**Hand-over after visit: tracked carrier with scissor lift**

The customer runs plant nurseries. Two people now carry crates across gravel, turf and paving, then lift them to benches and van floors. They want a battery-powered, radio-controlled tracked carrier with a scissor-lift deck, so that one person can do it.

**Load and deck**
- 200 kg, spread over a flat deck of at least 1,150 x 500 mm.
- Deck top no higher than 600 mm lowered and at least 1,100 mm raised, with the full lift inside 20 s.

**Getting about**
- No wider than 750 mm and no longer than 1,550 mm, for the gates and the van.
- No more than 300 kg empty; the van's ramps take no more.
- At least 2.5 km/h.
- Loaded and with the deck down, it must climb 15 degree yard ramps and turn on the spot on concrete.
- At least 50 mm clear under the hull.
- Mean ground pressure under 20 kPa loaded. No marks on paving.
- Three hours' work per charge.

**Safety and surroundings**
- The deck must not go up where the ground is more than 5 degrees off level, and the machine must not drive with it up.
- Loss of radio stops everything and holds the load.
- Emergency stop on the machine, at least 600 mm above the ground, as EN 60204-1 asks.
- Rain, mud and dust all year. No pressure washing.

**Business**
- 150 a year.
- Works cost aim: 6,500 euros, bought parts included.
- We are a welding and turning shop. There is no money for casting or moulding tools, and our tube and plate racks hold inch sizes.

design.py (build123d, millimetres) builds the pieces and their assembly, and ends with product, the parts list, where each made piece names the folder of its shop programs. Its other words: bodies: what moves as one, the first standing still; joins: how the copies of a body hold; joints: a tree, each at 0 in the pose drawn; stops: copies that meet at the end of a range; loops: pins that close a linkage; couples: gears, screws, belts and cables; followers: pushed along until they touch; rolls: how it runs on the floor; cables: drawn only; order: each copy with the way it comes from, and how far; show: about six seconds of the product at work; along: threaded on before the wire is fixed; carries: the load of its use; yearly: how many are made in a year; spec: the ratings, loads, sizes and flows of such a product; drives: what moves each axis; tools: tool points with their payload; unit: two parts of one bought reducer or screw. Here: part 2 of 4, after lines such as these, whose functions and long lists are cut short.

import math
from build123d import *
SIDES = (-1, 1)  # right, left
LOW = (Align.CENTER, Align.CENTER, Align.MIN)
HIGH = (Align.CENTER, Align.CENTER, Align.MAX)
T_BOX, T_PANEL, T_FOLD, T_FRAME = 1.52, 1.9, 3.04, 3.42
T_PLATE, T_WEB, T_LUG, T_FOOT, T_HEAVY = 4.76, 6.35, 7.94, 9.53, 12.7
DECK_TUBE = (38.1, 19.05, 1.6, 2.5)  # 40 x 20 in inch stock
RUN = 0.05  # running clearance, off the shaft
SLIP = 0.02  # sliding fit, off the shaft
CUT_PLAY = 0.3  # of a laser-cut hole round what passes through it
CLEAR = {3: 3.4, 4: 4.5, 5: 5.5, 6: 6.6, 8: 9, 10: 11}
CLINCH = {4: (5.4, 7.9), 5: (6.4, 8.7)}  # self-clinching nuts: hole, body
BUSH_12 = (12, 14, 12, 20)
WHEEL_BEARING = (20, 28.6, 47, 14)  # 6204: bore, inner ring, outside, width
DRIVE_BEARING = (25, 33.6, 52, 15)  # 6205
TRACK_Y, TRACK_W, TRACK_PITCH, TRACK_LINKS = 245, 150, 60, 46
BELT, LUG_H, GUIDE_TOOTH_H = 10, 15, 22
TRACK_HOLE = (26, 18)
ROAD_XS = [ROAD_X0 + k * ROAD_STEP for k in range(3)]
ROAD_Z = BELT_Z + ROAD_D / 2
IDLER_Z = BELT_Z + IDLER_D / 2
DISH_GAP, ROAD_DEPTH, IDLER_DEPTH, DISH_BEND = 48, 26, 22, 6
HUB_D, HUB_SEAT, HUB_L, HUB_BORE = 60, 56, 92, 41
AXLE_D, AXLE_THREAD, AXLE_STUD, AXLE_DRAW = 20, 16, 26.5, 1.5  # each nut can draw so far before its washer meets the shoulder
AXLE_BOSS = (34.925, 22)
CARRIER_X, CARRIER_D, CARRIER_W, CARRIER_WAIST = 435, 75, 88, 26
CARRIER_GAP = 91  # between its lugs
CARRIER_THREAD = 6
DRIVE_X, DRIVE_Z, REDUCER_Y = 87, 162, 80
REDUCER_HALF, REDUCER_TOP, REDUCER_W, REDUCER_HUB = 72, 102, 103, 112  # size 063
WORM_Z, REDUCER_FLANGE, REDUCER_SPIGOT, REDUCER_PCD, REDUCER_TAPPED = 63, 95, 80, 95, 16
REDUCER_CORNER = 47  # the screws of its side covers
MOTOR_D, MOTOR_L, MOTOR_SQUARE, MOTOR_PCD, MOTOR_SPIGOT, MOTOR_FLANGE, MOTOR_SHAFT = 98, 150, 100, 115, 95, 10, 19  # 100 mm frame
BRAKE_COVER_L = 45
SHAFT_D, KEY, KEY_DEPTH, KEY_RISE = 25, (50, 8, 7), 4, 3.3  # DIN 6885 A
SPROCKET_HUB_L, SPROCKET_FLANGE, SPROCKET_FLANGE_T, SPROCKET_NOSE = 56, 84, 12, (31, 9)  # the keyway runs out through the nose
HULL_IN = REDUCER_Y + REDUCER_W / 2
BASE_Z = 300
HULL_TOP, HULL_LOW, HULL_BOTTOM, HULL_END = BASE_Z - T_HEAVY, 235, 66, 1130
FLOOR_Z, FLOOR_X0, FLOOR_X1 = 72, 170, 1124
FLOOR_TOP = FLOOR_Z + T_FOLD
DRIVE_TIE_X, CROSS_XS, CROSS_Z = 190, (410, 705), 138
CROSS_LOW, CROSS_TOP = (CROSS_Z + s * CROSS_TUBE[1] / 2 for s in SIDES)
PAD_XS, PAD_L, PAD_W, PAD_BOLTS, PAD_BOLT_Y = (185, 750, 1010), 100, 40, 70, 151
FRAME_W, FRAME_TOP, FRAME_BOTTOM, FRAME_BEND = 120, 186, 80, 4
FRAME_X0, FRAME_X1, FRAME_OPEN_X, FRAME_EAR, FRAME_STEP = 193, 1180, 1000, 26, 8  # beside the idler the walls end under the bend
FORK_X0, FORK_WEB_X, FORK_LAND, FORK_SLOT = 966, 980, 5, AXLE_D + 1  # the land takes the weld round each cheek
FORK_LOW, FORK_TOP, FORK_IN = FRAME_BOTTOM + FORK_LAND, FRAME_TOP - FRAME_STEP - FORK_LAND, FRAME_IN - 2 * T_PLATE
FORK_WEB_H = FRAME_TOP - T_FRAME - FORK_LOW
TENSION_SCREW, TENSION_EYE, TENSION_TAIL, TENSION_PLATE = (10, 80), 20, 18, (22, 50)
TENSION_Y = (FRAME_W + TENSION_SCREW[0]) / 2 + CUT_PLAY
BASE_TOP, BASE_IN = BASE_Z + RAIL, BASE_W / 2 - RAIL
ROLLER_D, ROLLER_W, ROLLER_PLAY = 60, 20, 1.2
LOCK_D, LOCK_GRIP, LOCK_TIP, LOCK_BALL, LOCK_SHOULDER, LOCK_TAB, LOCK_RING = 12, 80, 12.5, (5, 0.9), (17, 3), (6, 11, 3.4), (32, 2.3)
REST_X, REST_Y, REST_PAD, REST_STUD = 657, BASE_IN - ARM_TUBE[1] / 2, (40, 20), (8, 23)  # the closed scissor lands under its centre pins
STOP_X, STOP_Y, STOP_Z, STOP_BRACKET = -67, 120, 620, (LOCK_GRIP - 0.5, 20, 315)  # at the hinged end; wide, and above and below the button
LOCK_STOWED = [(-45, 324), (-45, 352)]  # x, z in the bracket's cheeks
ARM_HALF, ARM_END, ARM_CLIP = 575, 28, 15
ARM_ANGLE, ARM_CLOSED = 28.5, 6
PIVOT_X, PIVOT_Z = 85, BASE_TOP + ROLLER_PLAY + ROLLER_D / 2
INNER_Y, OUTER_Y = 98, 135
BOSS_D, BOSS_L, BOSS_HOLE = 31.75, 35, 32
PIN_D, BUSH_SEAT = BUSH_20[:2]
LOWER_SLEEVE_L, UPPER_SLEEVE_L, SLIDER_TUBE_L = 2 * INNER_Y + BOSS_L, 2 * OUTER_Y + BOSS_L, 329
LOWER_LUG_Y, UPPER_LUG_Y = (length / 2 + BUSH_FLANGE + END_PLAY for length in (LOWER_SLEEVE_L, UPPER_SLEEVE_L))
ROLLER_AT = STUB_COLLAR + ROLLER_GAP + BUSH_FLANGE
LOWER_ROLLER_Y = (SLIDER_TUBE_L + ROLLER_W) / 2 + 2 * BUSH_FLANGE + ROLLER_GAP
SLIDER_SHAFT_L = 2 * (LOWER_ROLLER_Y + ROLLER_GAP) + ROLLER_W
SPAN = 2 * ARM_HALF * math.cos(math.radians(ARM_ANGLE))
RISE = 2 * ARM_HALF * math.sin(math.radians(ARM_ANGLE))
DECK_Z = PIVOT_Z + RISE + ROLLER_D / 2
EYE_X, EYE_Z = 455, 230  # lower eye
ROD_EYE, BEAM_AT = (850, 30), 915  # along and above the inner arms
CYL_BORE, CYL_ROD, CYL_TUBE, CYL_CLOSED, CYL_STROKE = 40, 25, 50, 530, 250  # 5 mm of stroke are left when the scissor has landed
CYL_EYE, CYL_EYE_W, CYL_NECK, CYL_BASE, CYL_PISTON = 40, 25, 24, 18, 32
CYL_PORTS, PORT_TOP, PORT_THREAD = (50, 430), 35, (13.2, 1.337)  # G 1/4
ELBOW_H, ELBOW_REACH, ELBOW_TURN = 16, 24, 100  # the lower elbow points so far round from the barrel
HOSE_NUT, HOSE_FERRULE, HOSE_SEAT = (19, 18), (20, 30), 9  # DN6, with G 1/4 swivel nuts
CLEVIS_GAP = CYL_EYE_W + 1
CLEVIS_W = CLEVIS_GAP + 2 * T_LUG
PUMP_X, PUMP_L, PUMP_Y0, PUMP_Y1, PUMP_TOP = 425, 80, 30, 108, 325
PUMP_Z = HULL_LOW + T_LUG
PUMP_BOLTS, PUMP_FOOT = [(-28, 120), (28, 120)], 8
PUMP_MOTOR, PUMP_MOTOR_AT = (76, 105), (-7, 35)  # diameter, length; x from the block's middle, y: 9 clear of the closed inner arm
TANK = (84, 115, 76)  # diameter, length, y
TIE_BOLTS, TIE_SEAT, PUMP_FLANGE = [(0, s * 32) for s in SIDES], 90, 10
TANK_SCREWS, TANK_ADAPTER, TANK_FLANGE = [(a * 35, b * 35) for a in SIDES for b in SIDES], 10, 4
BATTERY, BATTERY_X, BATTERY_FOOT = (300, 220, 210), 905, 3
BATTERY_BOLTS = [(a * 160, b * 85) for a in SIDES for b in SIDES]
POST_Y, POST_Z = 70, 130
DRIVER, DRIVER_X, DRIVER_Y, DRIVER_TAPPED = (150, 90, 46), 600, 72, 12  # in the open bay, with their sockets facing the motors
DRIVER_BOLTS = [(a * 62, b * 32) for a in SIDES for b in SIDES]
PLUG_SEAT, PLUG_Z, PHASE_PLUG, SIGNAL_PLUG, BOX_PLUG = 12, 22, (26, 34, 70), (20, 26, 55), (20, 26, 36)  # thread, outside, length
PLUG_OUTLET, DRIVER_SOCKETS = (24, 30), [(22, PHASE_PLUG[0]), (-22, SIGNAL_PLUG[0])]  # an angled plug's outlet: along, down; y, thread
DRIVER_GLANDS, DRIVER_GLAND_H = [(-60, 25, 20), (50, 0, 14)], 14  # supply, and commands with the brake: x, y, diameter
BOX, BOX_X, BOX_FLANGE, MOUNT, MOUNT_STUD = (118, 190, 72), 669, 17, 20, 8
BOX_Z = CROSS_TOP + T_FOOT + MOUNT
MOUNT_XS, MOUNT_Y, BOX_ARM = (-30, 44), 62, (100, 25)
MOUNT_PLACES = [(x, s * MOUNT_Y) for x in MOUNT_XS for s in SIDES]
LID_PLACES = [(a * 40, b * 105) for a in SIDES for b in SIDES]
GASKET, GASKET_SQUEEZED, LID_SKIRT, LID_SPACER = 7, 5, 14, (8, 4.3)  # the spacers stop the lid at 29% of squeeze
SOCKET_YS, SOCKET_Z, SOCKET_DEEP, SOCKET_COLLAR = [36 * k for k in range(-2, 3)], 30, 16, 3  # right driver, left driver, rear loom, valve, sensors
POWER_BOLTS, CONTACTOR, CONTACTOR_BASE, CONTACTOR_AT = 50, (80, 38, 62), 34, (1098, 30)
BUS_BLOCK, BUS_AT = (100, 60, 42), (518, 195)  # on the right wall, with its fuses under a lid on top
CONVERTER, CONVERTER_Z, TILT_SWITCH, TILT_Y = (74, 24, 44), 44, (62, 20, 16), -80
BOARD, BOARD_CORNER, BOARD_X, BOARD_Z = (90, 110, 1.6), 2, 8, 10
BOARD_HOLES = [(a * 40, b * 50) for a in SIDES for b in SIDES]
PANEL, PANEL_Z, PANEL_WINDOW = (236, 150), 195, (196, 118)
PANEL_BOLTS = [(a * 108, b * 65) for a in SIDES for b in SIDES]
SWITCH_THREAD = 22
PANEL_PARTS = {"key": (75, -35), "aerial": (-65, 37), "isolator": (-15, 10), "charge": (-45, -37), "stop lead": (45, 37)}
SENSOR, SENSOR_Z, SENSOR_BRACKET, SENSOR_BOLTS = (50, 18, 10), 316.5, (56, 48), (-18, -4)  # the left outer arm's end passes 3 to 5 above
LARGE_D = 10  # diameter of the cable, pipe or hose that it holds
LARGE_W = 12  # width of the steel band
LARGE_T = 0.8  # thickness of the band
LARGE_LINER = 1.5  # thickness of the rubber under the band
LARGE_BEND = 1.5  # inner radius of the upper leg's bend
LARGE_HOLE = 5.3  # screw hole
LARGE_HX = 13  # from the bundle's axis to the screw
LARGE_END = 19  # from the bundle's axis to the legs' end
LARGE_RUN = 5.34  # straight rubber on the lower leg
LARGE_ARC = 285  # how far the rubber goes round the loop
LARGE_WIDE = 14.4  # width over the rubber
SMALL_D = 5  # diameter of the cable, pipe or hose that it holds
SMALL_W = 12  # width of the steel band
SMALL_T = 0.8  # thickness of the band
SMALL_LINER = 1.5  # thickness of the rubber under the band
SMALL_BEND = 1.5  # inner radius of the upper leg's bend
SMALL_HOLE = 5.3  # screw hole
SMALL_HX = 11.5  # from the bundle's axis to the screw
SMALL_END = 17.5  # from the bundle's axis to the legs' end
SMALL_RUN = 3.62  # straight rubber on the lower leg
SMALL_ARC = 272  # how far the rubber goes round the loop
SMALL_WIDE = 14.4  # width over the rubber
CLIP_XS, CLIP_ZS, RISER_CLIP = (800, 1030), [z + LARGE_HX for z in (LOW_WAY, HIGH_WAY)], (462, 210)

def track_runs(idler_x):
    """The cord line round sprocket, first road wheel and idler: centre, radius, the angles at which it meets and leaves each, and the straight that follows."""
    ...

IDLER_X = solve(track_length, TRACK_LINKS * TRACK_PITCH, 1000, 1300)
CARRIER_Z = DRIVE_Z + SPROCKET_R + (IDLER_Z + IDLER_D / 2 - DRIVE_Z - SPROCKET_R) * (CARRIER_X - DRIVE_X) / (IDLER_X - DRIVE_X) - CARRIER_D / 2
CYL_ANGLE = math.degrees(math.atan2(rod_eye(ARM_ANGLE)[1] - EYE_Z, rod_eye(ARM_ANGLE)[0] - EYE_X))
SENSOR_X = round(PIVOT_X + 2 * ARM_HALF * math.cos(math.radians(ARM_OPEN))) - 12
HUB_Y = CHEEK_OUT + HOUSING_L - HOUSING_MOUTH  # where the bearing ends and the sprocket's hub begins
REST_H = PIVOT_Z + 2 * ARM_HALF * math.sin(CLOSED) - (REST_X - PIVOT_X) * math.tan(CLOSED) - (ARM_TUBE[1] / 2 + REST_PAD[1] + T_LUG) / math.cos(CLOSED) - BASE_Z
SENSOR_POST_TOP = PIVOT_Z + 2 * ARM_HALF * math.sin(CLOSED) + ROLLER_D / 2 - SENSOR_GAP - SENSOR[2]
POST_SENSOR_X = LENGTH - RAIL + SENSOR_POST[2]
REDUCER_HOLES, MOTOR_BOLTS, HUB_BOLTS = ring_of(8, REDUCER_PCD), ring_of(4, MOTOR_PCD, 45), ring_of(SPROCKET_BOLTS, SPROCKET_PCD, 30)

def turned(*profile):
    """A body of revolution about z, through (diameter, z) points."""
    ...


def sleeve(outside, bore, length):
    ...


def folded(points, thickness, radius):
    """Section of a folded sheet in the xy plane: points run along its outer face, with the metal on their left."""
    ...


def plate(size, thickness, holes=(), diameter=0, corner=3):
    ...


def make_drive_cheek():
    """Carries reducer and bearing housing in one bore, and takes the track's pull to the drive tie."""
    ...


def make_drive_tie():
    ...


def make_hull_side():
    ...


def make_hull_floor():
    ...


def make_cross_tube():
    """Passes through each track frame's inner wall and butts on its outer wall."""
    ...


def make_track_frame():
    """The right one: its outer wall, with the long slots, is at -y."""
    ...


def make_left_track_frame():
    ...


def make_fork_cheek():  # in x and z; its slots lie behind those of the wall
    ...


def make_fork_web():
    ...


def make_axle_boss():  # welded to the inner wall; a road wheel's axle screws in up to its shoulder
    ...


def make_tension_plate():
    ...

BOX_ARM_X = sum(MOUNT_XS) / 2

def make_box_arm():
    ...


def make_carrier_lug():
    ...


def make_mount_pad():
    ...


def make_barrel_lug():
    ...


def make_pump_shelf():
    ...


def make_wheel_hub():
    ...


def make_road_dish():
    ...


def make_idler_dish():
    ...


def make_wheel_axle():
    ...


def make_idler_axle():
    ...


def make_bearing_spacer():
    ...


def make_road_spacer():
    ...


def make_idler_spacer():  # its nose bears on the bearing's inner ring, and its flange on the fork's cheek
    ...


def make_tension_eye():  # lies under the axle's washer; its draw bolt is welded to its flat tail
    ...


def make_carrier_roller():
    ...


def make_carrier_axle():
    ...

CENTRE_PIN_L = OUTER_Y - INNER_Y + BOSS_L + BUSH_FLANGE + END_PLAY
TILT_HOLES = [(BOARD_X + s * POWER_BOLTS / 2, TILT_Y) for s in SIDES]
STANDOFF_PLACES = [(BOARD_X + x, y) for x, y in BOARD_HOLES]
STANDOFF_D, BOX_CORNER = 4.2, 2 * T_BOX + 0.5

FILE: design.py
def make_box():
    """Two sides with outward flanges, and two plain ends, of which the front one carries the sockets."""
    x, y, high = BOX[0] / 2, BOX[1] / 2, BOX[2]
    with BuildPart() as box:
        with BuildSketch(Plane.YZ):
            add(folded([(-y - BOX_FLANGE, high - T_BOX), (-y, high - T_BOX), (-y, 0), (y, 0), (y, high - T_BOX), (y + BOX_FLANGE, high - T_BOX)], T_BOX, T_BOX))
        extrude(amount=x - BOX_CORNER, both=True)
        with BuildSketch(Plane.XZ):
            add(folded([(-x, high), (-x, 0), (x, 0), (x, high)], T_BOX, T_BOX))
        extrude(amount=y - BOX_CORNER, both=True)
        with BuildSketch():
            for places, diameter in ((MOUNT_PLACES, CLEAR[6]), (TILT_HOLES, CLEAR[5]), (STANDOFF_PLACES, STANDOFF_D)):
                with Locations(*places):
                    Circle(diameter / 2)
        extrude(amount=T_BOX, mode=Mode.SUBTRACT)
        with Locations(*[(u, v, high) for u, v in LID_PLACES]):
            Hole(CLINCH[4][0] / 2, T_BOX)
        with Locations(*[Location((-x, v, SOCKET_Z), (0, 90, 0)) for v in SOCKET_YS]):
            Cylinder((SWITCH_THREAD + CUT_PLAY) / 2, 2 * T_BOX, mode=Mode.SUBTRACT)  # 22 mm panel holes
        with Locations(*[Location((BOARD_X + s * POWER_BOLTS / 2, y, CONVERTER_Z), (90, 0, 0)) for s in SIDES]):
            Cylinder(CLEAR[5] / 2, 2 * T_BOX, mode=Mode.SUBTRACT)
    return box.part


LID = (BOX[0] + 4 + 2 * T_BOX, BOX[1] + 2 * BOX_FLANGE)


def make_box_lid():
    x = LID[0] / 2
    with BuildPart() as lid:
        with BuildSketch(Plane.XZ):
            add(folded([(x, T_BOX - LID_SKIRT), (x, T_BOX), (-x, T_BOX), (-x, T_BOX - LID_SKIRT)], T_BOX, T_BOX))
        extrude(amount=LID[1] / 2, both=True)
        with Locations(*[(u, v, T_BOX) for u, v in LID_PLACES]):
            Hole(CLEAR[4] / 2, T_BOX)
    return lid.part


def make_lid_gasket():
    with BuildPart() as gasket:
        add(plate((BOX[0] + 2, LID[1]), GASKET, LID_PLACES, LID_SPACER[0]))
        with BuildSketch():
            RectangleRounded(BOX[0] - 16, BOX[1] - 6, 5)
        extrude(amount=GASKET, mode=Mode.SUBTRACT)
    return gasket.part


def make_switch_panel():
    with BuildPart() as panel:
        add(plate(PANEL, T_PANEL, PANEL_BOLTS, CLEAR[5], corner=6))
        with Locations(*[(u, v, T_PANEL) for u, v in PANEL_PARTS.values()]):
            Hole((SWITCH_THREAD + CUT_PLAY) / 2, T_PANEL)  # 22 mm panel holes
    return panel.part


def make_control_board():
    return plate(BOARD[:2], BOARD[2], BOARD_HOLES, 3.2, corner=BOARD_CORNER)


# ---------------------------------------------------------------- bought units


def track_place(along):
    """A frame on the cord line, that far from the sprocket's foremost tooth: x along the track, z outward."""
    runs = track_runs(IDLER_X)
    along = (along + runs[0][2] * (math.pi - runs[0][3])) % (TRACK_LINKS * TRACK_PITCH)
    for x, z, r, meet, leave, straight in runs:
        arc = r * (leave - meet)
        if along <= arc + straight:
            a = meet + min(along, arc) / r
            outward, onward = Vector(math.cos(a), 0, math.sin(a)), Vector(-math.sin(a), 0, math.cos(a))
            return Plane(origin=Vector(x, 0, z) + outward * r + onward * max(along - arc, 0), x_dir=onward, z_dir=outward).location
        along -= arc + straight


def track_loop(offset):
    runs = track_runs(IDLER_X)
    with BuildSketch() as loop:
        with BuildLine():
            arcs = [CenterArc((x, z), r + offset, math.degrees(meet), math.degrees(leave - meet)) for x, z, r, meet, leave, _ in runs]
            for a, b in zip(arcs, arcs[1:] + arcs[:1]):
                Line(a @ 1, b @ 0)
        make_face()
    return loop.sketch


def track_block(root, tip):
    """A tapered lug or tooth between two levels, each (z, length, y from, y to)."""
    (z0, l0, a0, b0), (z1, l1, a1, b1) = root, tip
    with BuildPart() as block:
        with BuildSketch(Plane.XZ):
            Polygon((-l0 / 2, z0), (l0 / 2, z0), (l1 / 2, z1), (-l1 / 2, z1), align=None)
        extrude(amount=TRACK_W, both=True)
        with BuildSketch(Plane.YZ):
            Polygon((a0, z0), (b0, z0), (b1, z1), (a1, z1), align=None)
        extrude(amount=l0, both=True, mode=Mode.INTERSECT)
    return block.part


def make_track():
    holes = [k * TRACK_PITCH for k in range(TRACK_LINKS)]
    bars = [at + TRACK_PITCH / 2 for at in holes]
    edge = TRACK_W / 2
    lugs = [track_block((2, 38, s * 10, s * (edge - 0.5)), (BELT / 2 + LUG_H, 14, s * 14, s * (edge - 17))) for s in SIDES]
    teeth = [track_block((-3, 28, s * 10, s * 22), (-BELT / 2 - GUIDE_TOOTH_H, 14, s * 12, s * 19)) for s in SIDES]
    with BuildPart() as track:
        with BuildSketch(Plane.XZ):
            add(track_loop(BELT / 2))
            add(track_loop(-BELT / 2), mode=Mode.SUBTRACT)
        extrude(amount=edge, both=True)
        with Locations(*map(track_place, holes)):
            Box(*TRACK_HOLE, 2 * BELT, mode=Mode.SUBTRACT)
        for block, places in ((lugs[0], holes), (lugs[1], bars), (teeth[0], bars), (teeth[1], bars)):  # the two rows of lugs are staggered
            with Locations(*map(track_place, places)):
                add(block)
    return track.part


WORM_PLANE = Plane(origin=(0, 0, WORM_Z), x_dir=(0, 1, 0), z_dir=(1, 0, 0))
OUTPUT_BEARING, OUTPUT_BEARING_AT = (68, 40.2, 15), 30
WORM_BEARING, WORM_BEARING_AT = (47, 30.2, 12), (-62, 50)


def make_reducer_case():
    """About the output axis, which lies along y; the motor's flange faces +x."""
    half, face, cheek = REDUCER_HALF, REDUCER_W / 2, 50
    with BuildPart() as case:
        with BuildSketch(Plane.XZ):
            with Locations((0, (REDUCER_TOP - half) / 2)):
                RectangleRounded(2 * half, REDUCER_TOP + half, 5)
        extrude(amount=cheek, both=True)
        with BuildSketch(Plane.XZ):  # the valley between the two foot rails
            with Locations((0, -half + 15)):
                Rectangle(2 * half, 2 * half + 30)
            Circle(half - 10, mode=Mode.SUBTRACT)
        extrude(amount=28, both=True, mode=Mode.SUBTRACT)
        for s in SIDES:
            side = Plane(origin=(0, s * cheek, 0), x_dir=(1, 0, 0), z_dir=(0, s, 0))
            with BuildSketch(side):  # cooling grooves beside the worm, and pockets behind the feet
                with Locations(*[(0, -s * z) for z in (68, 80, 92)]):
                    SlotOverall(2 * half - 24, 7)
                RectangleRounded(2 * half - 16, 2 * half - 20, 6)
                Circle(57, mode=Mode.SUBTRACT)
            extrude(amount=-10, mode=Mode.SUBTRACT)
            with Locations(side):
                Cylinder(55, face - cheek, align=LOW)
                Cylinder((REDUCER_SPIGOT - SLIP) / 2, face - cheek + 2.5, align=LOW)
                with Locations(*[(u, v, face - cheek) for u, v in REDUCER_HOLES]):
                    Hole(8 / 2, REDUCER_TAPPED)
                with GridLocations(2 * REDUCER_CORNER, 2 * REDUCER_CORNER, 2, 2):  # screw heads in the pockets
                    Cylinder(13 / 2, 10, align=HIGH)
            with BuildSketch(side):
                with GridLocations(2 * REDUCER_CORNER, 2 * REDUCER_CORNER, 2, 2):
                    RegularPolygon(6 / 2, 6, major_radius=False)
            extrude(amount=-4, mode=Mode.SUBTRACT)
        with Locations(*[Location((-half, s * 42.5, z), (0, 90, 0)) for s in SIDES for z in (-50, 50)]):  # holes of the unused feet
            Cylinder(8.5 / 2, 16, mode=Mode.SUBTRACT)
        with BuildSketch(WORM_PLANE.offset(half)):
            Circle(35)
        extrude(amount=REDUCER_FLANGE - MOTOR_FLANGE - half)
        with BuildSketch(WORM_PLANE.offset(REDUCER_FLANGE)):
            RectangleRounded(MOTOR_SQUARE, MOTOR_SQUARE, 8)
            with Locations(*MOTOR_BOLTS):
                Circle(8 / 2, mode=Mode.SUBTRACT)
        extrude(amount=-MOTOR_FLANGE)
        with Locations(WORM_PLANE.offset(REDUCER_FLANGE)):
            Hole(MOTOR_SPIGOT / 2, 3.5)
            Hole(31 / 2, 2 * half)
        with Locations(WORM_PLANE.offset(-half)):
            Cylinder(WORM_BEARING[0] / 2, half + WORM_BEARING_AT[1] + WORM_BEARING[2], align=LOW, mode=Mode.SUBTRACT)
        with Locations(Plane.XZ):
            for d, width in ((110, 52), (OUTPUT_BEARING[0], 2 * (OUTPUT_BEARING_AT + OUTPUT_BEARING[2])), (41, REDUCER_HUB)):
                Cylinder(d / 2, width, mode=Mode.SUBTRACT)
    return case.part


def make_reducer_cap():
    d = WORM_BEARING[0]
    return turned((0, 0), (d, 0), (d, 7), (d - 6, 7), (d - 7, 5.5), (d - 10, 5.5), (d - 11, 7), (0, 7))


def make_worm_wheel():  # on its hollow shaft, teeth not drawn
    end = REDUCER_HUB / 2
    half = [(SHAFT_D, end), (40, end), (40, OUTPUT_BEARING_AT - 0.2), (48, OUTPUT_BEARING_AT - 0.2), (48, 13), (96, 13)]
    with BuildPart() as wheel:
        add(turned(*half, *[(d, -z) for d, z in half[::-1]]))
        Box(SHAFT_D / 2 + KEY_RISE, KEY[1], REDUCER_HUB, align=(Align.MIN, Align.CENTER, Align.CENTER), mode=Mode.SUBTRACT)
    return wheel.part


def make_worm():  # hollow at the motor's end, thread not drawn
    tail, mouth = WORM_BEARING_AT[0], REDUCER_FLANGE - 5
    with BuildPart() as worm:
        add(turned((0, tail), (30, tail), (30, -49.9), (35, -49.9), (35, -46), (22, -42), (22, -28), (29, -25), (29, 25), (22, 28), (22, 42), (35, 46), (35, 49.9), (30, 49.9), (30, mouth), (MOTOR_SHAFT, mouth), (MOTOR_SHAFT, 53), (0, 53)))
        with Locations((0, 0, mouth)):
            Box(12.3, 6, 36, align=(Align.MIN, Align.CENTER, Align.MAX), mode=Mode.SUBTRACT)
    return worm.part


MOTOR_GLANDS, MOTOR_GLAND_R = [(70, 22), (110, 14)], 60  # flying leads for the phases, and for Hall sensors with brake: along the motor, diameter
MOTOR_BEARING, MOTOR_BEARING_AT = (47, 20.2, 14), (2, 132)


def make_motor_housing():
    """The flange's face is z = 0; the glands point to +x, which is down."""
    with BuildPart() as housing:
        add(plate((MOTOR_SQUARE, MOTOR_SQUARE), MOTOR_FLANGE, MOTOR_BOLTS, CLEAR[8], corner=8))
        Cylinder(MOTOR_D / 2, MOTOR_L, align=LOW)
        Cylinder((MOTOR_SPIGOT - SLIP) / 2, 3, align=HIGH)
        for z, d in MOTOR_GLANDS:
            with Locations(Location((0, 0, z), (0, 90, 0))):
                Cylinder(d / 2, MOTOR_GLAND_R, align=LOW)
        seat, (front, back), width = MOTOR_BEARING[0], MOTOR_BEARING_AT, MOTOR_BEARING[2]
        add(turned((0, -3), (21, -3), (21, front), (seat, front), (seat, front + width), (90, front + width), (90, back), (seat, back), (seat, back + width), (21, back + width), (21, MOTOR_L), (0, MOTOR_L)), mode=Mode.SUBTRACT)
    return housing.part


def make_motor_stator():  # laminations and end windings
    return turned((53, 34), (58, 34), (58, 20), (84, 20), (84, 34), (90, 34), (90, 110), (84, 110), (84, 122), (58, 122), (58, 110), (53, 110))


def make_motor_rotor():  # with its keyed shaft
    d, end = MOTOR_SHAFT - SLIP, MOTOR_L + 30
    with BuildPart() as rotor:
        add(turned((0, -40), (d - 2, -40), (d, -39), (d, 0), (20, 0), (20, 16.2), (26, 16.2), (26, 34), (52, 34), (52, 110), (26, 110), (26, 131.8), (20, 131.8), (20, MOTOR_L), (14, MOTOR_L), (14, end), (0, end)))
        with BuildSketch(Plane.YZ):
            with Locations((0, -22)):
                SlotOverall(28, 6, rotation=90)
        extrude(amount=12)
    return rotor.part


def make_brake_magnet():  # coil body, armature and the ring on which they stand
    return turned((70, 0), (87, 0), (87, 36), (24, 36), (24, 6.2), (70, 6.2))


def make_brake_disc():
    return turned((14, 0.1), (66, 0.1), (66, 6.1), (22, 6.1), (22, 20), (14, 20))


def make_brake_cover():
    d, end = MOTOR_D, BRAKE_COVER_L
    return turned((d - 4, 0), (d, 0), (d, end - 4), (d - 8, end), (0, end), (0, end - 2), (d - 10, end - 2), (d - 4, end - 5))


CYL_FRONT = CYL_CLOSED - CYL_NECK - 12
CYL_TAIL = CYL_NECK + CYL_BASE
BASE_PORT = Plane(origin=(CYL_PORTS[0], -PORT_TOP, 0), x_dir=(math.cos(math.radians(ELBOW_TURN)), 0, math.sin(math.radians(ELBOW_TURN))), z_dir=(0, -1, 0))
ROD_PORT = Plane(origin=(CYL_PORTS[1], 0, PORT_TOP), x_dir=(-1, 0, 0), z_dir=(0, 0, 1))  # in each, x is the way that its hose leaves


def cylinder_eye(x, way):
    with BuildPart() as eye:
        with BuildSketch(Plane.XZ):
            with Locations((x + way * CYL_NECK / 2, 0)):
                Rectangle(CYL_NECK, 0.8 * CYL_EYE)
            with Locations((x, 0)):
                Circle(CYL_EYE / 2)
                Circle(PIN_D / 2 + RUN, mode=Mode.SUBTRACT)
        extrude(amount=CYL_EYE_W / 2, both=True)
    return eye.part


def make_cylinder_barrel():
    """The lower pin lies along y at the origin, and the rod leaves along +x. A stop tube ends the stroke."""
    stop, guide = CYL_TAIL + CYL_PISTON + CYL_STROKE, CYL_FRONT - 55
    with BuildPart() as barrel:
        with Locations(Plane.YZ):
            add(turned((0, CYL_NECK), (CYL_TUBE - 4, CYL_NECK), (CYL_TUBE, CYL_NECK + 2), (CYL_TUBE, CYL_FRONT - 2), (CYL_TUBE - 4, CYL_FRONT), (0, CYL_FRONT)))
        with Locations(BASE_PORT, ROD_PORT):
            Cylinder(11, 20, align=HIGH)
            Hole(PORT_THREAD[0] / 2, 12)
            Hole(2.5, PORT_TOP)
        with Locations(Plane.YZ):
            add(turned((0, CYL_TAIL), (CYL_BORE, CYL_TAIL), (CYL_BORE, stop), (CYL_ROD + 7, stop), (CYL_ROD + 7, guide), (CYL_ROD + 0.1, guide), (CYL_ROD + 0.1, CYL_FRONT), (0, CYL_FRONT)), mode=Mode.SUBTRACT)
        add(cylinder_eye(0, 1))
    return barrel.part


def make_cylinder_rod():
    """With its piston, as it lies in the closed cylinder."""
    crown, neck = CYL_TAIL + CYL_PISTON, CYL_CLOSED - CYL_NECK + 2
    with BuildPart() as rod:
        with Locations(Plane.YZ):
            add(turned((0, CYL_TAIL), (20, CYL_TAIL), (20, CYL_TAIL + 11), (CYL_BORE - 0.1, CYL_TAIL + 11), (CYL_BORE - 0.1, crown), (CYL_ROD - 0.02, crown), (CYL_ROD - 0.02, neck), (0, neck)))
        add(cylinder_eye(CYL_CLOSED, -1))
    return rod.part


def make_port_elbow():
    """Screws into a G 1/4 port at z = 0; the hose leaves along +x."""
    with BuildPart() as elbow:
        Cylinder(PORT_THREAD[0] / 2, 10, align=HIGH)
        with BuildSketch():
            RegularPolygon(19 / 2, 6, major_radius=False)
        extrude(amount=ELBOW_H + 9)
        with Locations(Location((0, 0, ELBOW_H), (0, 90, 0))):
            Cylinder(PORT_THREAD[0] / 2, ELBOW_REACH, align=LOW)
            Cylinder(2.5, ELBOW_REACH, align=LOW, mode=Mode.SUBTRACT)
        with Locations((0, 0, ELBOW_H + 3)):
            Hole(2.5, 30)
    return elbow.part


HOSE_END_L = HOSE_NUT[1] + HOSE_FERRULE[1]


def make_hose_end():  # the swivel nut's rim is z = 0
    with BuildPart() as end:
        add(hexagon(*HOSE_NUT))
        add(turned((0, HOSE_NUT[1]), (14, HOSE_NUT[1]), (14, HOSE_NUT[1] + 3), (HOSE_FERRULE[0], HOSE_NUT[1] + 4), (HOSE_FERRULE[0], HOSE_END_L - 1), (HOSE_FERRULE[0] - 2, HOSE_END_L), (0, HOSE_END_L)))
        Cylinder(PORT_THREAD[0] / 2, HOSE_SEAT, align=LOW, mode=Mode.SUBTRACT)
        Cylinder(2.5, HOSE_END_L, align=LOW, mode=Mode.SUBTRACT)
    return end.part


PUMP_PORTS, PUMP_PORT_L = [(94, 302), (56, 302)], 17  # pressure and return, with room for a spanner between them: y, z
PUMP_SPIGOT = (50, 6)
RELAY, RELAY_AT, VALVE_Z = (34, 36), (405, 295), 285  # diameter, length; x, z


def make_pump_manifold():
    """Gear pump, check valve and relief valve in one block, on a foot; x from PUMP_X, z from the shelf."""
    high = PUMP_TOP - PUMP_Z
    with BuildPart() as block:
        with Locations((0, PUMP_Y0, 0)):
            Box(PUMP_L, PUMP_Y1 - PUMP_Y0, high, align=(Align.CENTER, Align.MIN, Align.MIN))
            chamfer(block.edges().filter_by(Axis.Z), 3)
            Box(PUMP_L - 6, HULL_IN - PUMP_Y0, PUMP_FOOT, align=(Align.CENTER, Align.MIN, Align.MIN))
        with Locations(*[(x, y, PUMP_FOOT) for x, y in PUMP_BOLTS]):
            Hole(CLEAR[8] / 2, PUMP_FOOT)
        with Locations(*[Location((-PUMP_L / 2, y, z - PUMP_Z), (0, -90, 0)) for y, z in PUMP_PORTS]):
            add(hexagon(HOSE_NUT[0], 6))
            Cylinder(PORT_THREAD[0] / 2, PUMP_PORT_L, align=LOW)
            Cylinder(2.5, PUMP_PORT_L, align=LOW, mode=Mode.SUBTRACT)
        with Locations((*PUMP_MOTOR_AT, high)):  # the motor's adapter flange
            Cylinder(PUMP_MOTOR[0] / 2, PUMP_FLANGE, align=HIGH)
            Hole(PUMP_SPIGOT[0] / 2, PUMP_SPIGOT[1])
            with Locations(*TIE_BOLTS):
                Hole(5 / 2, PUMP_FLANGE + 4)
        with Locations(Location((PUMP_L / 2, TANK[2], high - TANK[0] / 2), (0, 90, 0))):  # the tank's
            add(plate((TANK[0], TANK[0]), TANK_ADAPTER, TANK_SCREWS, 5, corner=7))
            with Locations((0, 0, TANK_ADAPTER)):
                Hole(PUMP_SPIGOT[0] / 2, PUMP_SPIGOT[1])
    return block.part


def make_pump_motor():
    d, length = PUMP_MOTOR
    with BuildPart() as motor:
        add(turned((0, -PUMP_SPIGOT[1]), (PUMP_SPIGOT[0], -PUMP_SPIGOT[1]), (PUMP_SPIGOT[0], 0), (d, 0), (d, 10), (d - 2, 10), (d - 2, length - 22), (d, length - 22), (d, length), (0, length)))
        fillet(motor.edges().group_by(Axis.Z)[-1], 12)
        with Locations(*[(x, y, length) for x, y in TIE_BOLTS]):
            CounterBoreHole(CLEAR[5] / 2, 4.6, length - TIE_SEAT)
    return motor.part


def make_oil_tank():
    d, length, _ = TANK
    with BuildPart() as tank:
        with Locations(Plane.YZ):
            Cylinder(d / 2, length, align=LOW)
            Cylinder(PUMP_SPIGOT[0] / 2, PUMP_SPIGOT[1], align=HIGH)
        fillet(tank.edges().group_by(Axis.X)[-1], 12)
        with Locations((length - 40, 0, 0)):  # filler and breather cap
            Cylinder(14, d / 2 + 12, align=LOW)
        with Locations(Plane.YZ):
            add(plate((d, d), TANK_FLANGE, TANK_SCREWS, CLEAR[5], corner=7))
        with Locations(Plane.YZ.offset(3)):
            Cylinder(d / 2 - 4, length - 10, align=LOW, mode=Mode.SUBTRACT)
    return tank.part


def make_pump_relay():
    d, length = RELAY
    with BuildPart() as relay:
        Cylinder(d / 2, length, align=LOW)
        chamfer(relay.edges().group_by(Axis.Z)[-1], 2)
        with Locations((0, -8, length), (0, 8, length)):
            Cylinder(3, 8, align=LOW)
    return relay.part


def make_lowering_valve():  # cartridge with its coil
    return turned((0, 0), (22, 0), (22, 6), (32, 6), (32, 40), (14, 40), (14, 46), (0, 46))


def make_battery():
    length, width, high = BATTERY
    with BuildPart() as pack:
        with BuildSketch():
            RectangleRounded(length, width, 8)
        extrude(amount=high)
        chamfer(pack.edges().group_by(Axis.Z)[-1], 3)
        add(plate((length + 40, width - 30), BATTERY_FOOT, BATTERY_BOLTS, CLEAR[8]))
        with Locations(*[(s * 110, 0, high) for s in SIDES]):  # recessed grips
            Box(30, 110, 20, align=HIGH, mode=Mode.SUBTRACT)
        with Locations(*[Location((length / 2, s * POST_Y, POST_Z), (0, 90, 0)) for s in SIDES]):
            Cylinder(11, 4, align=LOW)
            Cylinder(8 / 2, 16, align=LOW)
    return pack.part


def make_battery_fuse():  # screws onto the plus post
    with BuildPart() as fuse:
        Box(24, 24, 16, align=LOW)
        chamfer(fuse.edges().filter_by(Axis.Z), 3)
        Cylinder(8 / 2, 14, align=LOW, mode=Mode.SUBTRACT)
    return fuse.part


def make_motor_driver():
    length, width, high = DRIVER
    with BuildPart() as driver:
        Box(*DRIVER, align=LOW)
        with Locations(*[(0, y, high) for y in (-36, -24, 24, 36)]):  # cooling fins
            Box(length, 7, 10, align=HIGH, mode=Mode.SUBTRACT)
        with Locations(*DRIVER_BOLTS):
            Cylinder(5 / 2, DRIVER_TAPPED, align=LOW, mode=Mode.SUBTRACT)
        for y, d in DRIVER_SOCKETS:  # keyed, for the motor's two plugs
            with Locations(Location((-length / 2, y, PLUG_Z), (0, -90, 0))):
                Cylinder(d / 2, PLUG_SEAT, align=LOW)
        for x, y, d in DRIVER_GLANDS:
            with Locations((x, y, high - 10)):
                Cylinder(d / 2, DRIVER_GLAND_H + 10, align=LOW)
    return driver.part


def potted_unit(size, tapped=True):
    """A cased electric part that stands on z = 0, with two M5 inserts underneath."""
    with BuildPart() as unit:
        Box(*size, align=LOW)
        chamfer(unit.edges().filter_by(Axis.Z), 3)
        chamfer(unit.edges().group_by(Axis.Z)[-1], 1)
        if tapped:
            with GridLocations(POWER_BOLTS, 0, 2, 1):
                Cylinder(5 / 2, 10, align=LOW, mode=Mode.SUBTRACT)
    return unit.part


def make_contactor():
    length, width, high = CONTACTOR
    with BuildPart() as contactor:
        add(potted_unit((length, width, CONTACTOR_BASE)))
        Cylinder(width / 2 - 1, high, align=LOW)
    return contactor.part


def make_bus_block():
    length, width, high = BUS_BLOCK
    with BuildPart() as block:
        add(potted_unit(BUS_BLOCK))
        with Locations((0, width / 2, high / 2)):  # the fuses' lid
            Box(length - 10, 6, high - 8, align=(Align.CENTER, Align.MIN, Align.CENTER))
    return block.part


def make_converter():
    length, high, width = CONVERTER
    with BuildPart() as converter:
        add(potted_unit((length, width, high)))
        with Locations(*[(0, y, high) for y in (-14, -7, 7, 14)]):
            Box(length, 3, 5, align=HIGH, mode=Mode.SUBTRACT)
    return converter.part


def make_limit_sensor():
    with BuildPart() as sensor:
        Box(*SENSOR, align=LOW)
        with Locations(*[(x, 0, SENSOR[2]) for x in SENSOR_BOLTS]):
            CounterBoreHole(CLEAR[4] / 2, 4, 4)
    return sensor.part


def plug(size):
    """A keyed plug whose coupling ring screws on from z = 0."""
    screw, outside, length = size
    return turned((screw, 0), (outside, 0), (outside, 16), (outside - 4, 16), (outside - 4, length - 4), (outside - 10, length), (0, length), (0, PLUG_SEAT), (screw, PLUG_SEAT))


def make_box_plug():  # angled, with its outlet to -y
    with BuildPart() as angled:
        add(plug(BOX_PLUG))
        with Locations(Location((0, 0, PLUG_OUTLET[0]), (90, 0, 0))):
            Cylinder(15 / 2, PLUG_OUTLET[1], align=LOW)
    return angled.part


def make_rubber_mount():
    with BuildPart() as mount:
        add(turned((0, 0), (MOUNT, 0), (MOUNT, 2), (MOUNT - 2, MOUNT / 2), (MOUNT, MOUNT - 2), (MOUNT, MOUNT), (6, MOUNT), (6, MOUNT - 6), (0, MOUNT - 6)))
        add(shank(6, MOUNT_STUD))
    return mount.part


def make_rest_pad():
    d, high = REST_PAD
    with BuildPart() as pad:
        Cylinder(d / 2, high, align=LOW)
        fillet(pad.edges().sort_by(Axis.Z)[-1], 2)
        add(shank(*REST_STUD))
    return pad.part


LOCK_EYE_Z = LOCK_SHOULDER[1] + LOCK_TAB[1] - LOCK_TAB[2] / 2 - 1.5


def make_lock_pin():
    """The shoulder's underside is z = 0, and the pin goes down."""
    (flats, tab, eye), (ball, out), (shoulder, thick), end = LOCK_TAB, LOCK_BALL, LOCK_SHOULDER, -LOCK_GRIP - LOCK_TIP
    with BuildPart() as pin:
        add(turned((0, end), (0.7 * LOCK_D, end), (LOCK_D, end + 0.15 * LOCK_D), (LOCK_D, 0), (shoulder, 0), (shoulder, thick), (LOCK_D, thick), (LOCK_D, thick + tab), (0, thick + tab)))
        with Locations(*[(s * (flats + LOCK_D) / 2, 0, thick) for s in SIDES]):
            Box(LOCK_D, LOCK_D, tab, align=LOW, mode=Mode.SUBTRACT)
        with Locations(Location((0, 0, LOCK_EYE_Z), (0, 90, 0))):
            Cylinder(eye / 2, LOCK_D, mode=Mode.SUBTRACT)
        with Locations((LOCK_D / 2 + out - ball / 2, 0, -LOCK_GRIP - ball / 2)):
            Sphere(ball / 2)
    return pin.part


def make_lock_ring():
    radius = (LOCK_RING[0] - LOCK_RING[1]) / 2
    with BuildPart() as ring:
        with Locations(Location((0, 0, LOCK_EYE_Z + radius), (90, 0, 0))):
            Torus(radius, LOCK_RING[1] / 2)
    return ring.part


def panel_part(deep, *front):
    """A part for a 22 mm panel hole: a threaded barrel behind z = 0, and this profile in front."""
    return turned((0, -deep), (SWITCH_THREAD - 3, -deep), (SWITCH_THREAD - 3, -13), (SWITCH_THREAD, -13), (SWITCH_THREAD, 0), (30, 0), *front)


def make_socket():
    return panel_part(SOCKET_DEEP, (30, SOCKET_COLLAR), (SIGNAL_PLUG[0], SOCKET_COLLAR), (SIGNAL_PLUG[0], SOCKET_COLLAR + PLUG_SEAT), (0, SOCKET_COLLAR + PLUG_SEAT))


def make_stop_button():
    return panel_part(42, (30, 11), (20, 11), (20, 20), (40, 20), (40, 32), (30, 38), (0, 39))


def make_key_switch():
    with BuildPart() as switch:
        add(panel_part(42, (30, 9), (20, 9), (20, 14), (0, 14)))
        Box(2.5, 18, 36, align=LOW)
    return switch.part


def make_isolator():
    with BuildPart() as switch:
        add(panel_part(30, (30, 6), (16, 6), (16, 26), (0, 26)))
        with Locations((0, 0, 16)):
            Box(50, 10, 14, align=LOW)
    return switch.part


def make_charge_socket():
    return panel_part(24, (30, 4), (26, 4), (26, 18), (0, 18))


def make_aerial():
    return panel_part(16, (30, 8), (14, 12), (10, 70), (0, 72))


# ---------------------------------------------------------------- standard parts

HEXAGON = {8: (13, 5.3, 6.8), 10: (16, 6.4, 8.4), 16: (24, 10, 14.8)}  # across flats, head, nut
WASHER = {5: (10, 5.3, 1), 6: (12, 6.4, 1.6), 10: (20, 10.5, 2), 16: (30, 17, 3), 20: (37, 21, 3)}
PAN_HEAD = {3: (5.6, 2.4), 5: (9.5, 3.7)}


def hexagon(flats, high, bore=0):
    corner = (flats / math.cos(math.radians(30)) - flats) / 2
    with BuildPart() as head:
        with BuildSketch():
            RegularPolygon(flats / 2, 6, major_radius=False)
        extrude(amount=high)
        add(turned((bore, 0), (flats - 0.2, 0), (flats + 3 * corner, corner), (flats + 3 * corner, high - corner), (flats - 0.2, high), (bore, high)), mode=Mode.INTERSECT)
    return head.part


def shank(d, length):
    return turned((0, 0), (0, -length), (0.85 * d, -length), (d, 0.075 * d - length), (d, 0))


def hex_bolt(d, length):
    with BuildPart() as bolt:
        add(hexagon(*HEXAGON[d][:2]))
        add(shank(d, length))
    return bolt.part


def cap_screw(d, length):
    head, key = {4: (7, 3), 5: (8.5, 4), 6: (10, 5), 8: (13, 6)}[d]
    with BuildPart() as screw:
        Cylinder(head / 2, d, align=LOW)
        with BuildSketch(Plane.XY.offset(d)):
            RegularPolygon(key / 2, 6, major_radius=False)
        extrude(amount=-0.55 * d, mode=Mode.SUBTRACT)
        add(shank(d, length))
    return screw.part


def pan_screw(d, length):
    head, high = PAN_HEAD[d]
    with BuildPart() as screw:
        Cylinder(head / 2, high, align=LOW)
        fillet(screw.edges().group_by(Axis.Z)[-1], high / 2)
        with Locations(Location((0, 0, high)), Location((0, 0, high), 90)):
            Box(0.5 * head, 0.2 * d, 0.55 * high, align=HIGH, mode=Mode.SUBTRACT)
        add(shank(d, length))
    return screw.part


def nut(d):
    return hexagon(HEXAGON[d][0], HEXAGON[d][2], d)


def lock_nut(d):
    (flats, _, high), top = HEXAGON[d], {8: 9.2, 16: 19.6}[d]
    with BuildPart() as locking:
        add(nut(d))
        add(turned((d, high), (0.94 * flats, high), (0.8 * flats, top), (d, top)))
    return locking.part


def inner_ring(bearing):
    bore, ring, _, width = bearing
    return sleeve(ring, bore, width)


def outer_ring(bearing):  # with its balls and two seals
    _, ring, outside, width = bearing
    land = outside - 0.6 * (ring - bearing[0]) - 2
    return turned((ring + 0.2, 0.3), (land, 0.3), (land, 0), (outside, 0), (outside, width), (land, width), (land, width - 0.3), (ring + 0.2, width - 0.3))


def flanged_bush(size):
    """The flange's underside is z = 0, and the body goes down."""
    bore, seat, length, flange = size
    wall = (seat - bore) / 2
    return turned((bore, wall - length), (seat - 0.4, wall - length), (seat, wall - length + 0.6), (seat, 0), (flange, 0), (flange, wall), (bore + wall, wall), (bore, wall / 2))


def circlip(size):
    groove, thick, _, wide, lug = size
    inner, gap = groove / 2, 0.9 * lug
    with BuildPart() as ring:
        with BuildSketch():
            with Locations((0, 0.2 * wide)):
                Circle(inner + 0.8 * wide)
            with Locations((0, -0.6 * inner)):
                Rectangle(gap + 2 * lug, inner + lug, align=(Align.CENTER, Align.MAX))
            Circle(inner + lug, mode=Mode.INTERSECT)
            Circle(inner, mode=Mode.SUBTRACT)
            Rectangle(gap, inner + 2 * lug, align=(Align.CENTER, Align.MAX), mode=Mode.SUBTRACT)
        extrude(amount=thick)
    return ring.part


def bore_circlip(size):
    groove, thick, _, wide, lug = size
    outer = groove / 2
    with BuildPart() as ring:
        with BuildSketch():
            Circle(outer)
            with Locations((0, -0.2 * wide)):
                Circle(outer - 0.8 * wide, mode=Mode.SUBTRACT)
            with Locations((0, lug - outer)):
                Rectangle(3 * lug, lug, align=(Align.CENTER, Align.MAX))
            Circle(outer, mode=Mode.INTERSECT)
            Rectangle(lug, groove, align=(Align.CENTER, Align.MAX), mode=Mode.SUBTRACT)
        extrude(amount=thick)
    return ring.part


def make_key():
    with BuildPart() as key:
        with BuildSketch():
            SlotOverall(*KEY[:2])
        extrude(amount=KEY[2])
    return key.part


def clinch_nut(d):
    hole, body = CLINCH[d]
    return turned((d, -0.9), (hole, -0.9), (hole, 0), (body, 0), (body, 2), (d, 2))

def make_large_band():
    r, b = LARGE_D / 2 + LARGE_LINER + LARGE_T / 2, LARGE_BEND + LARGE_T / 2  # to the middle of the band: the loop, the upper leg's bend
    zl, zu = r + LARGE_T / 2, 1.5 * LARGE_T + 0.2
    fall = math.asin((zl - zu - b) / (r + b))
    xb = (r + b) * math.cos(fall)
    deg = math.degrees(fall)
    with BuildPart() as band:
        with BuildLine(Plane.XZ) as path:
            Line((LARGE_END, LARGE_T / 2), (0, LARGE_T / 2))
            CenterArc((0, zl), r, -90, -270 - deg)
            CenterArc((xb, zu + b), b, 180 - deg, 90 + deg)
            Line((xb, zu), (LARGE_END, zu))
        with BuildSketch(Plane(origin=(LARGE_END, 0, LARGE_T / 2), x_dir=(0, 1, 0), z_dir=(-1, 0, 0))):
            Rectangle(LARGE_W, LARGE_T)
        sweep(path=path.line)
        with Locations((LARGE_HX, 0)):
            Cylinder(LARGE_HOLE / 2, 10, mode=Mode.SUBTRACT)
        fillet(band.edges().filter_by(Axis.Z).group_by(Axis.X)[-1], 0.4 * LARGE_W)  # the legs' rounded ends
    return band.part


def make_large_liner():
    r = LARGE_D / 2 + LARGE_LINER  # the band's inside
    zl = r + LARGE_T
    with BuildPart() as liner:
        with BuildSketch(Plane.YZ) as channel:  # a channel that grips the band's edges
            with Locations((0, (LARGE_T + LARGE_LINER - 0.8) / 2)):
                Rectangle(LARGE_WIDE, LARGE_T + LARGE_LINER + 0.8)
            with Locations((0, LARGE_T / 2)):
                Rectangle(LARGE_W + 0.1, LARGE_T + 0.1, mode=Mode.SUBTRACT)
            with Locations((0, -0.5)):
                Rectangle(LARGE_W - 4, 1.2, mode=Mode.SUBTRACT)
        extrude(amount=LARGE_RUN)
        revolve(channel.sketch, axis=Axis((0, 0, zl), (0, 1, 0)), revolution_arc=LARGE_ARC)
        split(bisect_by=Plane.XY)  # the screw presses the lips flat on the face below
    return liner.part


def make_small_band():
    r, b = SMALL_D / 2 + SMALL_LINER + SMALL_T / 2, SMALL_BEND + SMALL_T / 2  # to the middle of the band: the loop, the upper leg's bend
    zl, zu = r + SMALL_T / 2, 1.5 * SMALL_T + 0.2
    fall = math.asin((zl - zu - b) / (r + b))
    xb = (r + b) * math.cos(fall)
    deg = math.degrees(fall)
    with BuildPart() as band:
        with BuildLine(Plane.XZ) as path:
            Line((SMALL_END, SMALL_T / 2), (0, SMALL_T / 2))
            CenterArc((0, zl), r, -90, -270 - deg)
            CenterArc((xb, zu + b), b, 180 - deg, 90 + deg)
            Line((xb, zu), (SMALL_END, zu))
        with BuildSketch(Plane(origin=(SMALL_END, 0, SMALL_T / 2), x_dir=(0, 1, 0), z_dir=(-1, 0, 0))):
            Rectangle(SMALL_W, SMALL_T)
        sweep(path=path.line)
        with Locations((SMALL_HX, 0)):
            Cylinder(SMALL_HOLE / 2, 10, mode=Mode.SUBTRACT)
        fillet(band.edges().filter_by(Axis.Z).group_by(Axis.X)[-1], 0.4 * SMALL_W)  # the legs' rounded ends
    return band.part


def make_small_liner():
    r = SMALL_D / 2 + SMALL_LINER  # the band's inside
    zl = r + SMALL_T
    with BuildPart() as liner:
        with BuildSketch(Plane.YZ) as channel:  # a channel that grips the band's edges
            with Locations((0, (SMALL_T + SMALL_LINER - 0.8) / 2)):
                Rectangle(SMALL_WIDE, SMALL_T + SMALL_LINER + 0.8)
            with Locations((0, SMALL_T / 2)):
                Rectangle(SMALL_W + 0.1, SMALL_T + 0.1, mode=Mode.SUBTRACT)
            with Locations((0, -0.5)):
                Rectangle(SMALL_W - 4, 1.2, mode=Mode.SUBTRACT)
        extrude(amount=SMALL_RUN)
        revolve(channel.sketch, axis=Axis((0, 0, zl), (0, 1, 0)), revolution_arc=SMALL_ARC)
        split(bisect_by=Plane.XY)  # the screw presses the lips flat on the face below
    return liner.part


# ---------------------------------------------------------------- places


def outward(s, x, y, z):
    """On side s, y from the middle, with the piece's z pointing outward."""
    return Location((x, s * y, z), (-90 * s, 0, 0))


def upright(x, y, z, thickness):
    """A flat piece that stands along the machine, its middle at y."""
    return Location((x, y + thickness / 2, z), (90, 0, 0))


def across(x, y, z):
    """A tube that lies across the machine."""
    return Location((x, y, z), (0, 0, 90))


def lengthwise(x, y, z, way=1):
    """The piece's z along the machine, its x across and its y up."""
    return Plane(origin=(x, y, z), x_dir=(0, way, 0), z_dir=(way, 0, 0)).location


def on_wall(s, x, z, x_way):
    """On the inner face of that hull side, with the piece's z pointing inward."""
    return Plane(origin=(x, s * HULL_IN, z), x_dir=x_way, z_dir=(0, -s, 0)).location


def up(z):
    return Pos(0, 0, z)


FLIP = Rot(180, 0, 0)
INNER = Location((PIVOT_X, 0, PIVOT_Z), (0, -ARM_ANGLE, 0))
OUTER = Location((PIVOT_X, 0, PIVOT_Z + RISE), (0, ARM_ANGLE, 0))
BARREL = Location((EYE_X, 0, EYE_Z), (0, -CYL_ANGLE, 0))
IN_BOX = Pos(BOX_X, 0, BOX_Z)
ON_PANEL = lengthwise(FLOOR_X1, 0, PANEL_Z)
MOTOR_X = DRIVE_X + REDUCER_FLANGE
ROAD_AT = [(x, s * TRACK_Y, ROAD_Z) for s in SIDES for x in ROAD_XS]
IDLER_AT = [(IDLER_X, s * TRACK_Y, IDLER_Z) for s in SIDES]
CARRIER_AT = [(CARRIER_X, s * TRACK_Y, CARRIER_Z) for s in SIDES]
RELAY_PLACE = outward(-1, RELAY_AT[0], -PUMP_Y0, RELAY_AT[1])
HOSE_ENDS = [  # pressure and return: at the cylinder, then at the pump
    *[BARREL * port.location * Location((ELBOW_REACH - HOSE_SEAT, 0, ELBOW_H), (0, 90, 0)) for port in (BASE_PORT, ROD_PORT)],
    *[lengthwise(PUMP_X - PUMP_L / 2 - PUMP_PORT_L + HOSE_SEAT, y, z, -1) for y, z in PUMP_PORTS],
]


def both_ends(centres, y):
    """On each of these axes across the machine, y to the right of its middle and y to the left, pointing away from it."""
    return [Pos(*at) * outward(s, 0, y, 0) for at in centres for s in SIDES]


def outer_end(centres, y):
    """On each of these axes in a track, y outboard of its middle and pointing outward."""
    return [Pos(*at) * outward(math.copysign(1, at[1]), 0, y, 0) for at in centres]


if __name__ == "__main__":

    def copies(piece, places):
        return [place * piece for place in places]

    wheels = ROAD_AT + IDLER_AT
    shafts = [outward(s, DRIVE_X, 0, DRIVE_Z) for s in SIDES]
    reducers = [Pos(DRIVE_X, s * REDUCER_Y, DRIVE_Z) for s in SIDES]
    motors = [Location((MOTOR_X, s * REDUCER_Y, DRIVE_Z + WORM_Z), (0, 90, 0)) for s in SIDES]
    drive_seats = [at * up(HUB_Y - DRIVE_BEARING[3]) for at in shafts]
    wheel_seats = both_ends(wheels, HUB_L / 2 - WHEEL_BEARING[3])
    axle_ends = outer_end(ROAD_AT, FRAME_W / 2 + WASHER[20][2]) + both_ends(IDLER_AT, FRAME_W / 2 + T_LUG)
    draw_bolts = [(y + s * TENSION_Y, z) for _, y, z in IDLER_AT for s in SIDES]
    stubs = [INNER * outward(s, 2 * ARM_HALF, INNER_Y - BOSS_L / 2, 0) * FLIP for s in SIDES]
    rollers = [OUTER * at for at in both_ends([(2 * ARM_HALF, 0, 0)], LOWER_ROLLER_Y - ROLLER_W / 2)] + [at * up(ROLLER_AT) for at in stubs]
    centre_pins = [OUTER * outward(s, ARM_HALF, OUTER_Y + BOSS_L / 2, 0) for s in SIDES]
    clevis_pins = [outward(-1, EYE_X, CLEVIS_W / 2, EYE_Z), INNER * outward(-1, ROD_EYE[0], CLEVIS_W / 2, ROD_EYE[1])]
    shaft_ends = [
        *[at * up(HUB_Y + SPROCKET_HUB_L) for at in shafts],
        *both_ends([(PIVOT_X, 0, PIVOT_Z)], LOWER_LUG_Y + T_LUG),
        *both_ends([(PIVOT_X, 0, PIVOT_Z + RISE)], UPPER_LUG_Y + T_LUG),
        *[at * up(-CENTRE_PIN_L) * FLIP for at in centre_pins],
        *[at * up(-BOSS_L) * FLIP for at in stubs],
        *both_ends([(PIVOT_X + SPAN, 0, PIVOT_Z)], SLIDER_SHAFT_L / 2),
    ]
    pivot_seats = [
        *[INNER * at for at in both_ends([(0, 0, 0)], LOWER_SLEEVE_L / 2) + both_ends([(ARM_HALF, s * INNER_Y, 0) for s in SIDES], BOSS_L / 2)],
        *[OUTER * at for at in both_ends([(0, 0, 0)], UPPER_SLEEVE_L / 2)],
        *[at * FLIP for at in rollers],
        *[OUTER * at for at in both_ends([(2 * ARM_HALF, 0, 0)], SLIDER_TUBE_L / 2)],
    ]
    base_bolts = [Pos(x + a * PAD_BOLTS / 2, s * PAD_BOLT_Y, BASE_Z + T_FOOT) for s in SIDES for x in PAD_XS for a in SIDES]
    rests = [Location((REST_X, s * REST_Y, BASE_Z + REST_H), (0, ARM_CLOSED, 0)) for s in SIDES]
    stop = lengthwise(STOP_X, STOP_Y, STOP_Z, -1)
    sensors = [Pos(SENSOR_X, OUTER_Y, SENSOR_Z + T_PLATE), Location((POST_SENSOR_X, 0, SENSOR_POST_TOP), (0, 0, -90))]  # deck raised, deck down
    lock_pins = [outward(-1, x, LOCK_GRIP / 2 - 0.25 - STOP_Y, z) for x, z in LOCK_STOWED]
    box_sockets = [IN_BOX * lengthwise(-BOX[0] / 2, y, SOCKET_Z, -1) for y in SOCKET_YS]
    phase_sockets, signal_sockets = ([lengthwise(DRIVER_X - DRIVER[0] / 2, s * DRIVER_Y + y, FLOOR_TOP + PLUG_Z, -1) for s in SIDES] for y, _ in DRIVER_SOCKETS)
    bus_block = on_wall(-1, *BUS_AT, (-1, 0, 0))
    panel = {name: ON_PANEL * Pos(u, v, T_PANEL) for name, (u, v) in PANEL_PARTS.items()}
    converter = IN_BOX * Location((BOARD_X, BOX[1] / 2 - T_BOX, CONVERTER_Z), (90, 0, 0))
    deck_z = DECK_Z + DECK_TUBE[1] / 2
    tank = Pos(PUMP_X + PUMP_L / 2 + TANK_ADAPTER, TANK[2], PUMP_TOP - TANK[0] / 2)
    heavy_clips = [on_wall(s, x, CLIP_ZS[0], (0, 0, 1)) for s in SIDES for x in CLIP_XS] + [on_wall(-1, x, CLIP_ZS[1], (0, 0, 1)) for x in CLIP_XS]
    light_clips = [on_wall(1, x, CLIP_ZS[1], (0, 0, 1)) for x in CLIP_XS] + [on_wall(1, *RISER_CLIP, (-1, 0, 0))]
    pump_motor = Pos(PUMP_X + PUMP_MOTOR_AT[0], PUMP_MOTOR_AT[1], PUMP_TOP)
    elbow = make_port_elbow()

    assembly = Compound(children=[
        Pos() * make_hull_floor(),  # Hull floor-1
        *copies(make_hull_side(), [upright(0, s * (HULL_IN + T_PLATE / 2), 0, T_PLATE) for s in SIDES]),  # Hull side
        *copies(make_drive_cheek(), [upright(0, s * (HULL_IN + T_HEAVY / 2), 0, T_HEAVY) for s in SIDES]),  # Drive cheek
        across(DRIVE_TIE_X, 0, CROSS_Z) * make_drive_tie(),  # Drive tie-1
        *copies(make_cross_tube(), [across(x, 0, CROSS_Z) for x in CROSS_XS]),  # Cross tube
        Pos(0, -TRACK_Y, 0) * make_track_frame(),  # Track frame-1
        Pos(0, TRACK_Y, 0) * make_left_track_frame(),  # Left track frame-1
        *copies(make_fork_cheek(), [upright(0, y + s * (FORK_IN + T_PLATE) / 2, 0, T_PLATE) for _, y, _ in IDLER_AT for s in SIDES]),  # Fork cheek
        *copies(make_fork_web(), [lengthwise(FORK_WEB_X, s * TRACK_Y, FORK_LOW + FORK_WEB_H / 2) for s in SIDES]),  # Fork web
        *copies(make_axle_boss(), outer_end(ROAD_AT, -FRAME_W / 2 - AXLE_BOSS[1])),  # Axle boss
        *copies(make_tension_plate(), [lengthwise(FRAME_X1, y, z) for y, z in draw_bolts]),  # Tension plate
        *copies(make_box_arm(), [Pos(BOX_X + BOX_ARM_X, s * MOUNT_Y, CROSS_TOP) for s in SIDES]),  # Box arm
        *copies(make_carrier_lug(), [upright(x, y + s * (CARRIER_GAP + T_PLATE) / 2, z, T_PLATE) for x, y, z in CARRIER_AT for s in SIDES]),  # Carrier lug
        *copies(make_mount_pad(), [Location((x, s * (BASE_IN - PAD_W / 2), HULL_TOP), 90 - 90 * s) for s in SIDES for x in PAD_XS]),  # Mount pad
        *copies(make_barrel_lug(), [upright(EYE_X, s * (CLEVIS_GAP + T_LUG) / 2, EYE_Z, T_LUG) for s in SIDES]),  # Barrel lug
        Pos(PUMP_X, 0, 0) * make_pump_shelf(),  # Pump shelf-1
        *copies(make_track(), [Pos(0, s * TRACK_Y, 0) for s in SIDES]),  # Track
        *copies(make_wheel_hub(), [Pos(*at) * outward(1, 0, 0, 0) for at in ROAD_AT]),  # Wheel hub
        *copies(make_wheel_hub(), [Pos(*at) * outward(1, 0, 0, 0) for at in IDLER_AT]),  # Idler hub
        *copies(make_road_dish(), both_ends(ROAD_AT, DISH_GAP / 2)),  # Road dish
        *copies(make_idler_dish(), both_ends(IDLER_AT, DISH_GAP / 2)),  # Idler dish
        *copies(outer_ring(WHEEL_BEARING), wheel_seats),  # Wheel bearing outer ring
        *copies(inner_ring(WHEEL_BEARING), wheel_seats),  # Wheel bearing inner ring
        *copies(make_bearing_spacer(), [Pos(*at) * outward(1, 0, WHEEL_BEARING[3] - HUB_L / 2, 0) for at in wheels]),  # Bearing spacer
        *copies(make_road_spacer(), both_ends(ROAD_AT, HUB_L / 2)),  # Road spacer
        *copies(make_idler_spacer(), both_ends(IDLER_AT, HUB_L / 2)),  # Idler spacer
        *copies(make_wheel_axle(), outer_end(ROAD_AT, AXLE_DRAW / 2)),  # Wheel axle
        *copies(make_idler_axle(), outer_end(IDLER_AT, 0)),  # Idler axle
        *copies(sleeve(*WASHER[20]), outer_end(ROAD_AT, FRAME_W / 2)),  # Journal washer
        *copies(sleeve(*WASHER[16]), axle_ends),  # Axle washer
        *copies(lock_nut(16), [at * up(WASHER[16][2]) for at in axle_ends]),  # Axle nut
        *copies(make_tension_eye(), both_ends(IDLER_AT, FRAME_W / 2)),  # Tension eye
        *copies(shank(*TENSION_SCREW), [lengthwise(IDLER_X + TENSION_TAIL, y, z, -1) for y, z in draw_bolts]),  # Tension screw
        *copies(nut(TENSION_SCREW[0]), [lengthwise(FRAME_X1 + T_FOOT + k * HEXAGON[10][2], y, z) for k in (0, 1) for y, z in draw_bolts]),  # Tension nut
        *copies(make_carrier_roller(), [Pos(*at) * outward(1, 0, 0, 0) for at in CARRIER_AT]),  # Carrier roller
        *copies(flanged_bush(BUSH_12), both_ends(CARRIER_AT, CARRIER_W / 2)),  # Carrier bush
        *copies(make_carrier_axle(), [Pos(*at) * outward(1, 0, -CARRIER_GAP / 2, 0) for at in CARRIER_AT]),  # Carrier axle
        *copies(cap_screw(CARRIER_THREAD, 16), both_ends(CARRIER_AT, CARRIER_GAP / 2 + T_PLATE)),  # Carrier screw
        *copies(make_reducer_case(), reducers),  # Reducer case
        *copies(make_reducer_cap(), [at * lengthwise(6.5 - REDUCER_HALF, 0, WORM_Z, -1) for at in reducers]),  # Reducer cap
        *copies(sleeve(*OUTPUT_BEARING), [at * outward(s, 0, OUTPUT_BEARING_AT, 0) for at in reducers for s in SIDES]),  # Reducer output bearing
        *copies(sleeve(*WORM_BEARING), [at * lengthwise(x, 0, WORM_Z) for at in reducers for x in WORM_BEARING_AT]),  # Reducer worm bearing
        *copies(make_worm_wheel(), [at * up(REDUCER_Y) for at in shafts]),  # Reducer wheel
        *copies(make_worm(), [at * up(-REDUCER_FLANGE) for at in motors]),  # Reducer worm
        *copies(make_motor_housing(), motors),  # Motor housing
        *copies(make_motor_stator(), motors),  # Motor stator
